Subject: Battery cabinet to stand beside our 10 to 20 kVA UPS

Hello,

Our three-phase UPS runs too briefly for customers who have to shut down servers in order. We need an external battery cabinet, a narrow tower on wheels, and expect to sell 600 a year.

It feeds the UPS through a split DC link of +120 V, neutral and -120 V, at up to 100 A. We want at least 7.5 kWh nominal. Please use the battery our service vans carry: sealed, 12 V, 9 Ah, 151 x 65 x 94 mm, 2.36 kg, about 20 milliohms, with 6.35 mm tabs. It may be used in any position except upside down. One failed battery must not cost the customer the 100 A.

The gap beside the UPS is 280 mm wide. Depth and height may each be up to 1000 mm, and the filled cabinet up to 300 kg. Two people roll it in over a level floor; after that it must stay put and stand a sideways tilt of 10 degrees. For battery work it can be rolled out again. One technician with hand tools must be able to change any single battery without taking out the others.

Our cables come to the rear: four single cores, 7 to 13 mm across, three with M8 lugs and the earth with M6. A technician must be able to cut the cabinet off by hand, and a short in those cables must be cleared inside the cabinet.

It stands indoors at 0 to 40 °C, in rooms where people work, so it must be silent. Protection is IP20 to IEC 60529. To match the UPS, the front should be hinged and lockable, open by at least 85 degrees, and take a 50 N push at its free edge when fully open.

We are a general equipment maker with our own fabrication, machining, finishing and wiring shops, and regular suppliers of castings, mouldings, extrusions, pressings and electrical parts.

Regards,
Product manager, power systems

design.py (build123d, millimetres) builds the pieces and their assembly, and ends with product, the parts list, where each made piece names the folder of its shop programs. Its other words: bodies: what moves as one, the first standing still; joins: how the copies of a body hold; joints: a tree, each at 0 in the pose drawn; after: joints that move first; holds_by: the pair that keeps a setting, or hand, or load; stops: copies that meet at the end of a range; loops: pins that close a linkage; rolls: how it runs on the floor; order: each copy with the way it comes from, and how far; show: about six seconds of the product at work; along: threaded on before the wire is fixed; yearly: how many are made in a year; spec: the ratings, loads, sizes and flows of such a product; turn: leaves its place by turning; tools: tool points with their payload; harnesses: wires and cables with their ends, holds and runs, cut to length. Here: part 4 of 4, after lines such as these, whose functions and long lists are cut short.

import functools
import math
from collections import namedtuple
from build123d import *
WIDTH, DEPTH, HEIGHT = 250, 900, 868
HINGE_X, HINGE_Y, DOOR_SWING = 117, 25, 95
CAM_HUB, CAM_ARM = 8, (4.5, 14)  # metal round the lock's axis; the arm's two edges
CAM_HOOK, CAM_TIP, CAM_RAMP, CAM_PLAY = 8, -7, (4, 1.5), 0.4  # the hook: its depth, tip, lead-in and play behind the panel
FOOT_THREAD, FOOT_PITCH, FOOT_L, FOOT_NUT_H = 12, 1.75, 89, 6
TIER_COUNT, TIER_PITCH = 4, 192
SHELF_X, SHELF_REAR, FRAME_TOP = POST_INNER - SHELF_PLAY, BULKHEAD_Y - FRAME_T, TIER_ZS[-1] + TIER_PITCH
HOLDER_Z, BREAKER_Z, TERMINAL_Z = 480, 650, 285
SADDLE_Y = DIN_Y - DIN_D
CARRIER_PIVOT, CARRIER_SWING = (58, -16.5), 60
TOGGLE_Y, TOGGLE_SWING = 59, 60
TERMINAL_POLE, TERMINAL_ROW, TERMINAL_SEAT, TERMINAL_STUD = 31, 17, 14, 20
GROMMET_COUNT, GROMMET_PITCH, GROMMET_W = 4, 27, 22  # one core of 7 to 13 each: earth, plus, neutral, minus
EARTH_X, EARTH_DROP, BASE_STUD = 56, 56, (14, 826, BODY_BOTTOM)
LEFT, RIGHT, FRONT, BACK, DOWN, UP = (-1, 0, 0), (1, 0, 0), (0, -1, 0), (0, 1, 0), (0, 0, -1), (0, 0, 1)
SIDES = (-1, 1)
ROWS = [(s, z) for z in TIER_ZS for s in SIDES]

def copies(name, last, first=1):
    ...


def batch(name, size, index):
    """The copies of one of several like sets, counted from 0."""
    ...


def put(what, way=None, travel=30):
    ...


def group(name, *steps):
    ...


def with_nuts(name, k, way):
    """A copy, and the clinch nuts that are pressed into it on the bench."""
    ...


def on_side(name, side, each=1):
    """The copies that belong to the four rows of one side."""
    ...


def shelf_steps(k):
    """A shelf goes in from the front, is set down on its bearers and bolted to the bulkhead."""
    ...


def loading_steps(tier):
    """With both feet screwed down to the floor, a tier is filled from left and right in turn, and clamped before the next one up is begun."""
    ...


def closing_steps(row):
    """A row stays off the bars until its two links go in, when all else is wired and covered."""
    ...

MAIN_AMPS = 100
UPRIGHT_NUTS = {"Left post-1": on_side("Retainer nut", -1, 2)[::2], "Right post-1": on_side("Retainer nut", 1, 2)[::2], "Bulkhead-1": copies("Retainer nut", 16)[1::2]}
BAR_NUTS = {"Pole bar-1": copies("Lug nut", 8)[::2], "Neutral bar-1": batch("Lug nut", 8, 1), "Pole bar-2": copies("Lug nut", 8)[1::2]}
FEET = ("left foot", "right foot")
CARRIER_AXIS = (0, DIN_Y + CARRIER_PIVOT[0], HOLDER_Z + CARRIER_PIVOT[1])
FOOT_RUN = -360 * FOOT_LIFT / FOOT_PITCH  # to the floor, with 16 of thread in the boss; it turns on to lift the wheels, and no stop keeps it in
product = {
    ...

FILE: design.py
    # Each lug is crimped to its wire on the bench and comes with it, though it has a step of its own here
    "order": [
        group("frame",
              put("Base-1"), put(copies("Side bar", 2), DOWN), put("Keel-1", DOWN),
              *[step for k in (1, 2) for step in (group(f"bridge {k}", put(f"Foot bridge-{k}"), put(f"Foot boss-{k}", DOWN)), put(f"@bridge {k}", DOWN))],
              put(copies("Castor pad", 4), DOWN), put("Lower leaf-1", UP),
              group("ladder", put("Left post-1"), put(UPRIGHT_NUTS["Left post-1"], RIGHT), put(copies("Bearer", 8), RIGHT),
                    group("right post", put("Right post-1"), put(UPRIGHT_NUTS["Right post-1"], LEFT)), put("@right post", RIGHT)),
              group("bulkhead", put("Bulkhead-1"), put(UPRIGHT_NUTS["Bulkhead-1"][::2], RIGHT), put(UPRIGHT_NUTS["Bulkhead-1"][1::2], LEFT),
                    put("Cross rail-3", BACK), put(copies("Duct wall", 2), BACK), put(copies("Ledge", 4), FRONT), put("Bus plate-1", BACK)),
              put("@ladder", UP), put("@bulkhead", UP), {"put": copies("Spine", TIER_COUNT), "path": [[0, 0, -25], [0, -SHELF_REAR, 0]]}, put(copies("Header", 2), UP, 40),
              group("hinge rail", with_nuts("Top rail", 2, LEFT), put("@top rail 2"), put("Hinge leaf-1", FRONT, 60)), put("@hinge rail", RIGHT),
              with_nuts("Top rail", 1, RIGHT), put("@top rail 1", LEFT),
              with_nuts("Cross rail", 1, BACK), put("@cross rail 1", UP), with_nuts("Cross rail", 2, FRONT), put("@cross rail 2", UP),
              put("Earth stud-3", DOWN),
              *[put([f"Castor plate-{k}", f"Castor fork-{k}", f"Castor wheel-{k}"], DOWN) for k in range(1, 5)],
              *[{"put": [f"Castor {name}-{k}"], "path": [[0, 0, -11], [0, way * 150, 0]]} for k, way in enumerate(SIDES * 8, 1) for name in ("washer", "bolt")],
              *[step for k, name in enumerate(FEET, 1)
                for step in (group(name, put([f"Foot-{k}", f"Foot pad-{k}"]), put(f"Foot lock nut-{k}", UP, FOOT_L)), put(f"@{name}", DOWN, FOOT_L))]),
        put("@frame"),
        *[step for k in range(1, TIER_COUNT) for step in shelf_steps(k)],
        *[put(names, (s, 0, 0), 80) for s in SIDES for names in (on_side("String rail", s), on_side("String rail screw", s, 2), on_side("String holder", s))],
        put(copies("Insulator", 6), BACK, 70),
        *[step for k, (bar, nuts) in enumerate(BAR_NUTS.items(), 1)
          for step in (group(f"bar {k}", put(bar), put(nuts, FRONT, 10), put(f"Feed stud-{k}", FRONT)), put(f"@bar {k}", BACK, 50))],
        put(copies("Bar washer", 6), BACK), put(copies("Bar screw", 2), BACK), put(copies("Insulator", 10, 7), BACK),
        put(copies("String lug", 16), BACK), put(copies("Lug washer", 16), BACK), put(copies("Lug screw", 16), BACK),
        put("Earth lug-2", UP), put("Earth washer-3", UP), put("Earth nut-3", UP),
        group("rear panel",
              # Holder and breaker hook over the rail's upper lip and swing in; the carrier comes in its holder, and takes its links last of all
              group("fuse saddle", put("Saddle-1"), put("DIN rail-1", BACK, 70), put(batch("Rail screw", 2, 0), BACK),
                    put("Fuse holder-1", BACK, 70),
                    group("loaded carrier", put(["Fuse carrier-1", *copies("Label window", 3)]), put(copies("Fuse link", 3), UP, 90)),
                    {**put("@loaded carrier", BACK, 70), "turn": {"at": CARRIER_AXIS, "axis": LEFT, "angle": 90}}),
              group("breaker saddle", put("Saddle-2"), put("DIN rail-2", BACK, 70), put(batch("Rail screw", 2, 1), BACK), put(["Breaker-1", "Breaker toggle-1"], BACK, 70)),
              group("terminal saddle", put("Saddle-3"), put(copies("Earth stud", 2), FRONT), put(["Terminal block-1", *copies("Terminal link", 3)], BACK, 70), put(copies("Block screw", 2), BACK),
                    put(copies("Output lug", 3), BACK, 60), put(copies("Terminal washer", 6), BACK), put(copies("Terminal nut", 6), BACK)),
              put("@fuse saddle"), put("@breaker saddle", UP), put("@terminal saddle", DOWN),
              group("rear plate", put("Rear panel-1"), *[step for k in (1, 2) for step in (with_nuts("Cheek", k, FRONT), put(f"@cheek {k}", FRONT))],
                    put(copies("Cheek screw", 2), BACK)),
              put("@rear plate", BACK, 60), put(copies("Saddle screw", 12), BACK)),
        put("@rear panel", BACK, 90), put(copies("Rear screw", 4), BACK),
        put("Earth lug-1", BACK), put(copies("Earth washer", 2), BACK), put(copies("Earth nut", 2), BACK),
        # Feeds and shield go in through the breaker's hatch, as in service
        put(copies("Feed lug", 3), BACK, 50), put(copies("Feed washer", 3), BACK, 50), put(copies("Feed nut", 3), BACK, 50),
        put("Bus shield-1", BACK, 70), put(copies("Shield screw", 4), BACK),
        put("Breaker cover-1", BACK), put(copies("Breaker cover screw", 4), BACK),
        group("front panel", put("Front panel-1"), put("Bond stud-2", BACK), put(copies("Bumper", 2), FRONT), put(copies("Fan blank", 2), BACK)),
        put("@front panel", FRONT, 60), put(copies("Front screw", 13), FRONT), put("Bond lug-2", FRONT), put("Bond washer-2", FRONT), put("Bond nut-2", FRONT),
        group("door",
              put("Door sheet-1"), put("Door brace-1", BACK), put("Lock strip-1", LEFT, 60), put("Hinge strip-1", RIGHT, 60), put("Door sill-1", DOWN, 50), put("Door head-1", UP),
              put(copies("Hinge bush", 2), DOWN), put("Door stay-1", DOWN),
              {"put": ["Hinge pin-2"], "path": [[0, 0, 50], [30, 0, 0], [0, 60, 0]]}, {"put": ["Pin clip-2"], "path": [[-10, 0, 0], [0, 0, -20]]},
              put("Bond stud-1", BACK), *[{"put": [name], "path": [[0, -14, 0], [-40, 0, 0], [0, 60, 0]]} for name in ("Bond lug-1", "Bond washer-1", "Bond nut-1")],
              put(["Lock body-1", "Lock plug-1"], UP), put("Lock nut-1", DOWN), put("Lock cam-1", DOWN), put("Cam washer-1", DOWN), put("Cam screw-1", DOWN)),
        # The door is hung unlocked and open; its pins, clips and bonding wire are fitted so
        {"put": ["@door"], "path": [[CAM_ARM[0] - CAM_TIP, 0, 0], [0, -60, 0]]},
        put(["Hinge pin-1", "Stay pin-1"], DOWN, 15), put("Pivot pin-1", UP, 15), put(["Pin clip-1", "Pin clip-3"], LEFT, 10),
        {"put": ["Pin clip-4"], "path": [[-20, 0, 0], [0, -12, 0], [0, 0, -20]]},
        # Both feet are now screwed down to the floor and locked; they are raised for rolling when all covers are on
        *[step for tier in range(TIER_COUNT) for step in loading_steps(tier)],
        *[step for row in range(len(ROWS)) for step in closing_steps(row)],
        *[step for k, (name, way) in enumerate((("Left panel", LEFT), ("Right panel", RIGHT)))
          for step in (group(name.lower(), put(f"{name}-1"), put(f"Liner-{k + 1}", (-way[0], 0, 0))), put(f"@{name.lower()}", way), put(batch("Side screw", 11, k), way))],
        put("Top cover-1", UP), put(batch("Top screw", 3, 0), LEFT), put(batch("Top screw", 3, 1), RIGHT),
        group("cable frame", put("Cable frame-1"), put(copies("Grommet", GROMMET_COUNT), UP), put("Cable frame-2", UP)),
        put("@cable frame", BACK), put(copies("Cable frame screw", 4), BACK),
        put("Terminal cover-1", BACK), put(copies("Terminal cover screw", 4), BACK),
    ],
    "show": [{"move": {"roll": 150}, "seconds": 1},
             {"move": {"breaker": TOGGLE_SWING, "lock": 90}, "seconds": 0.6},
             {"move": {"door": DOOR_SWING, "fuse carrier": CARRIER_SWING}, "seconds": 1.8},
             {"move": {"door": 0, "fuse carrier": 0}, "seconds": 1.4},
             {"move": {"breaker": 0, "lock": 0}, "seconds": 0.6},
             {"move": dict.fromkeys(FEET, FOOT_RUN), "seconds": 0.6},
             {"move": {f"{name} nut": -FOOT_RUN for name in FEET}, "seconds": 0.4}],
    "spec": {"size": [WIDTH, DEPTH, HEIGHT],  # over the covers; the screws' heads stand 2.5 out on each side
             "grams": 242200,
             "volts": 240, "amps": MAIN_AMPS, "ka": 10, "watts_lost": 105, "cooling": "natural air", "ip": 20,
             "loads": [{"on": "Shelf-3", "newtons": 465, "way": DOWN}],  # a full tier
             "mates": [["DIN rail-1", "DIN rail"], ["Fuse holder-1", "DIN foot"], ["Breaker-1", "DIN foot"], ["Fuse link-1", "fuse 22x58"],
                       ["String rail-1", "DIN rail"], ["String holder-1", "DIN foot"], ["String fuse-1", "fuse 14x51"],
                       ["Terminal link-2", "stud M8", [0, SADDLE_Y + TERMINAL_SEAT, TERMINAL_Z - TERMINAL_ROW], BACK],
                       ["Earth stud-1", "stud M6", [-EARTH_X, SADDLE_Y, TERMINAL_Z - EARTH_DROP], BACK]],
             "swap": {"pull": BACK, "grip": "Fuse carrier-1", "release": "fuse carrier", "live": False, "tools": False}},
}
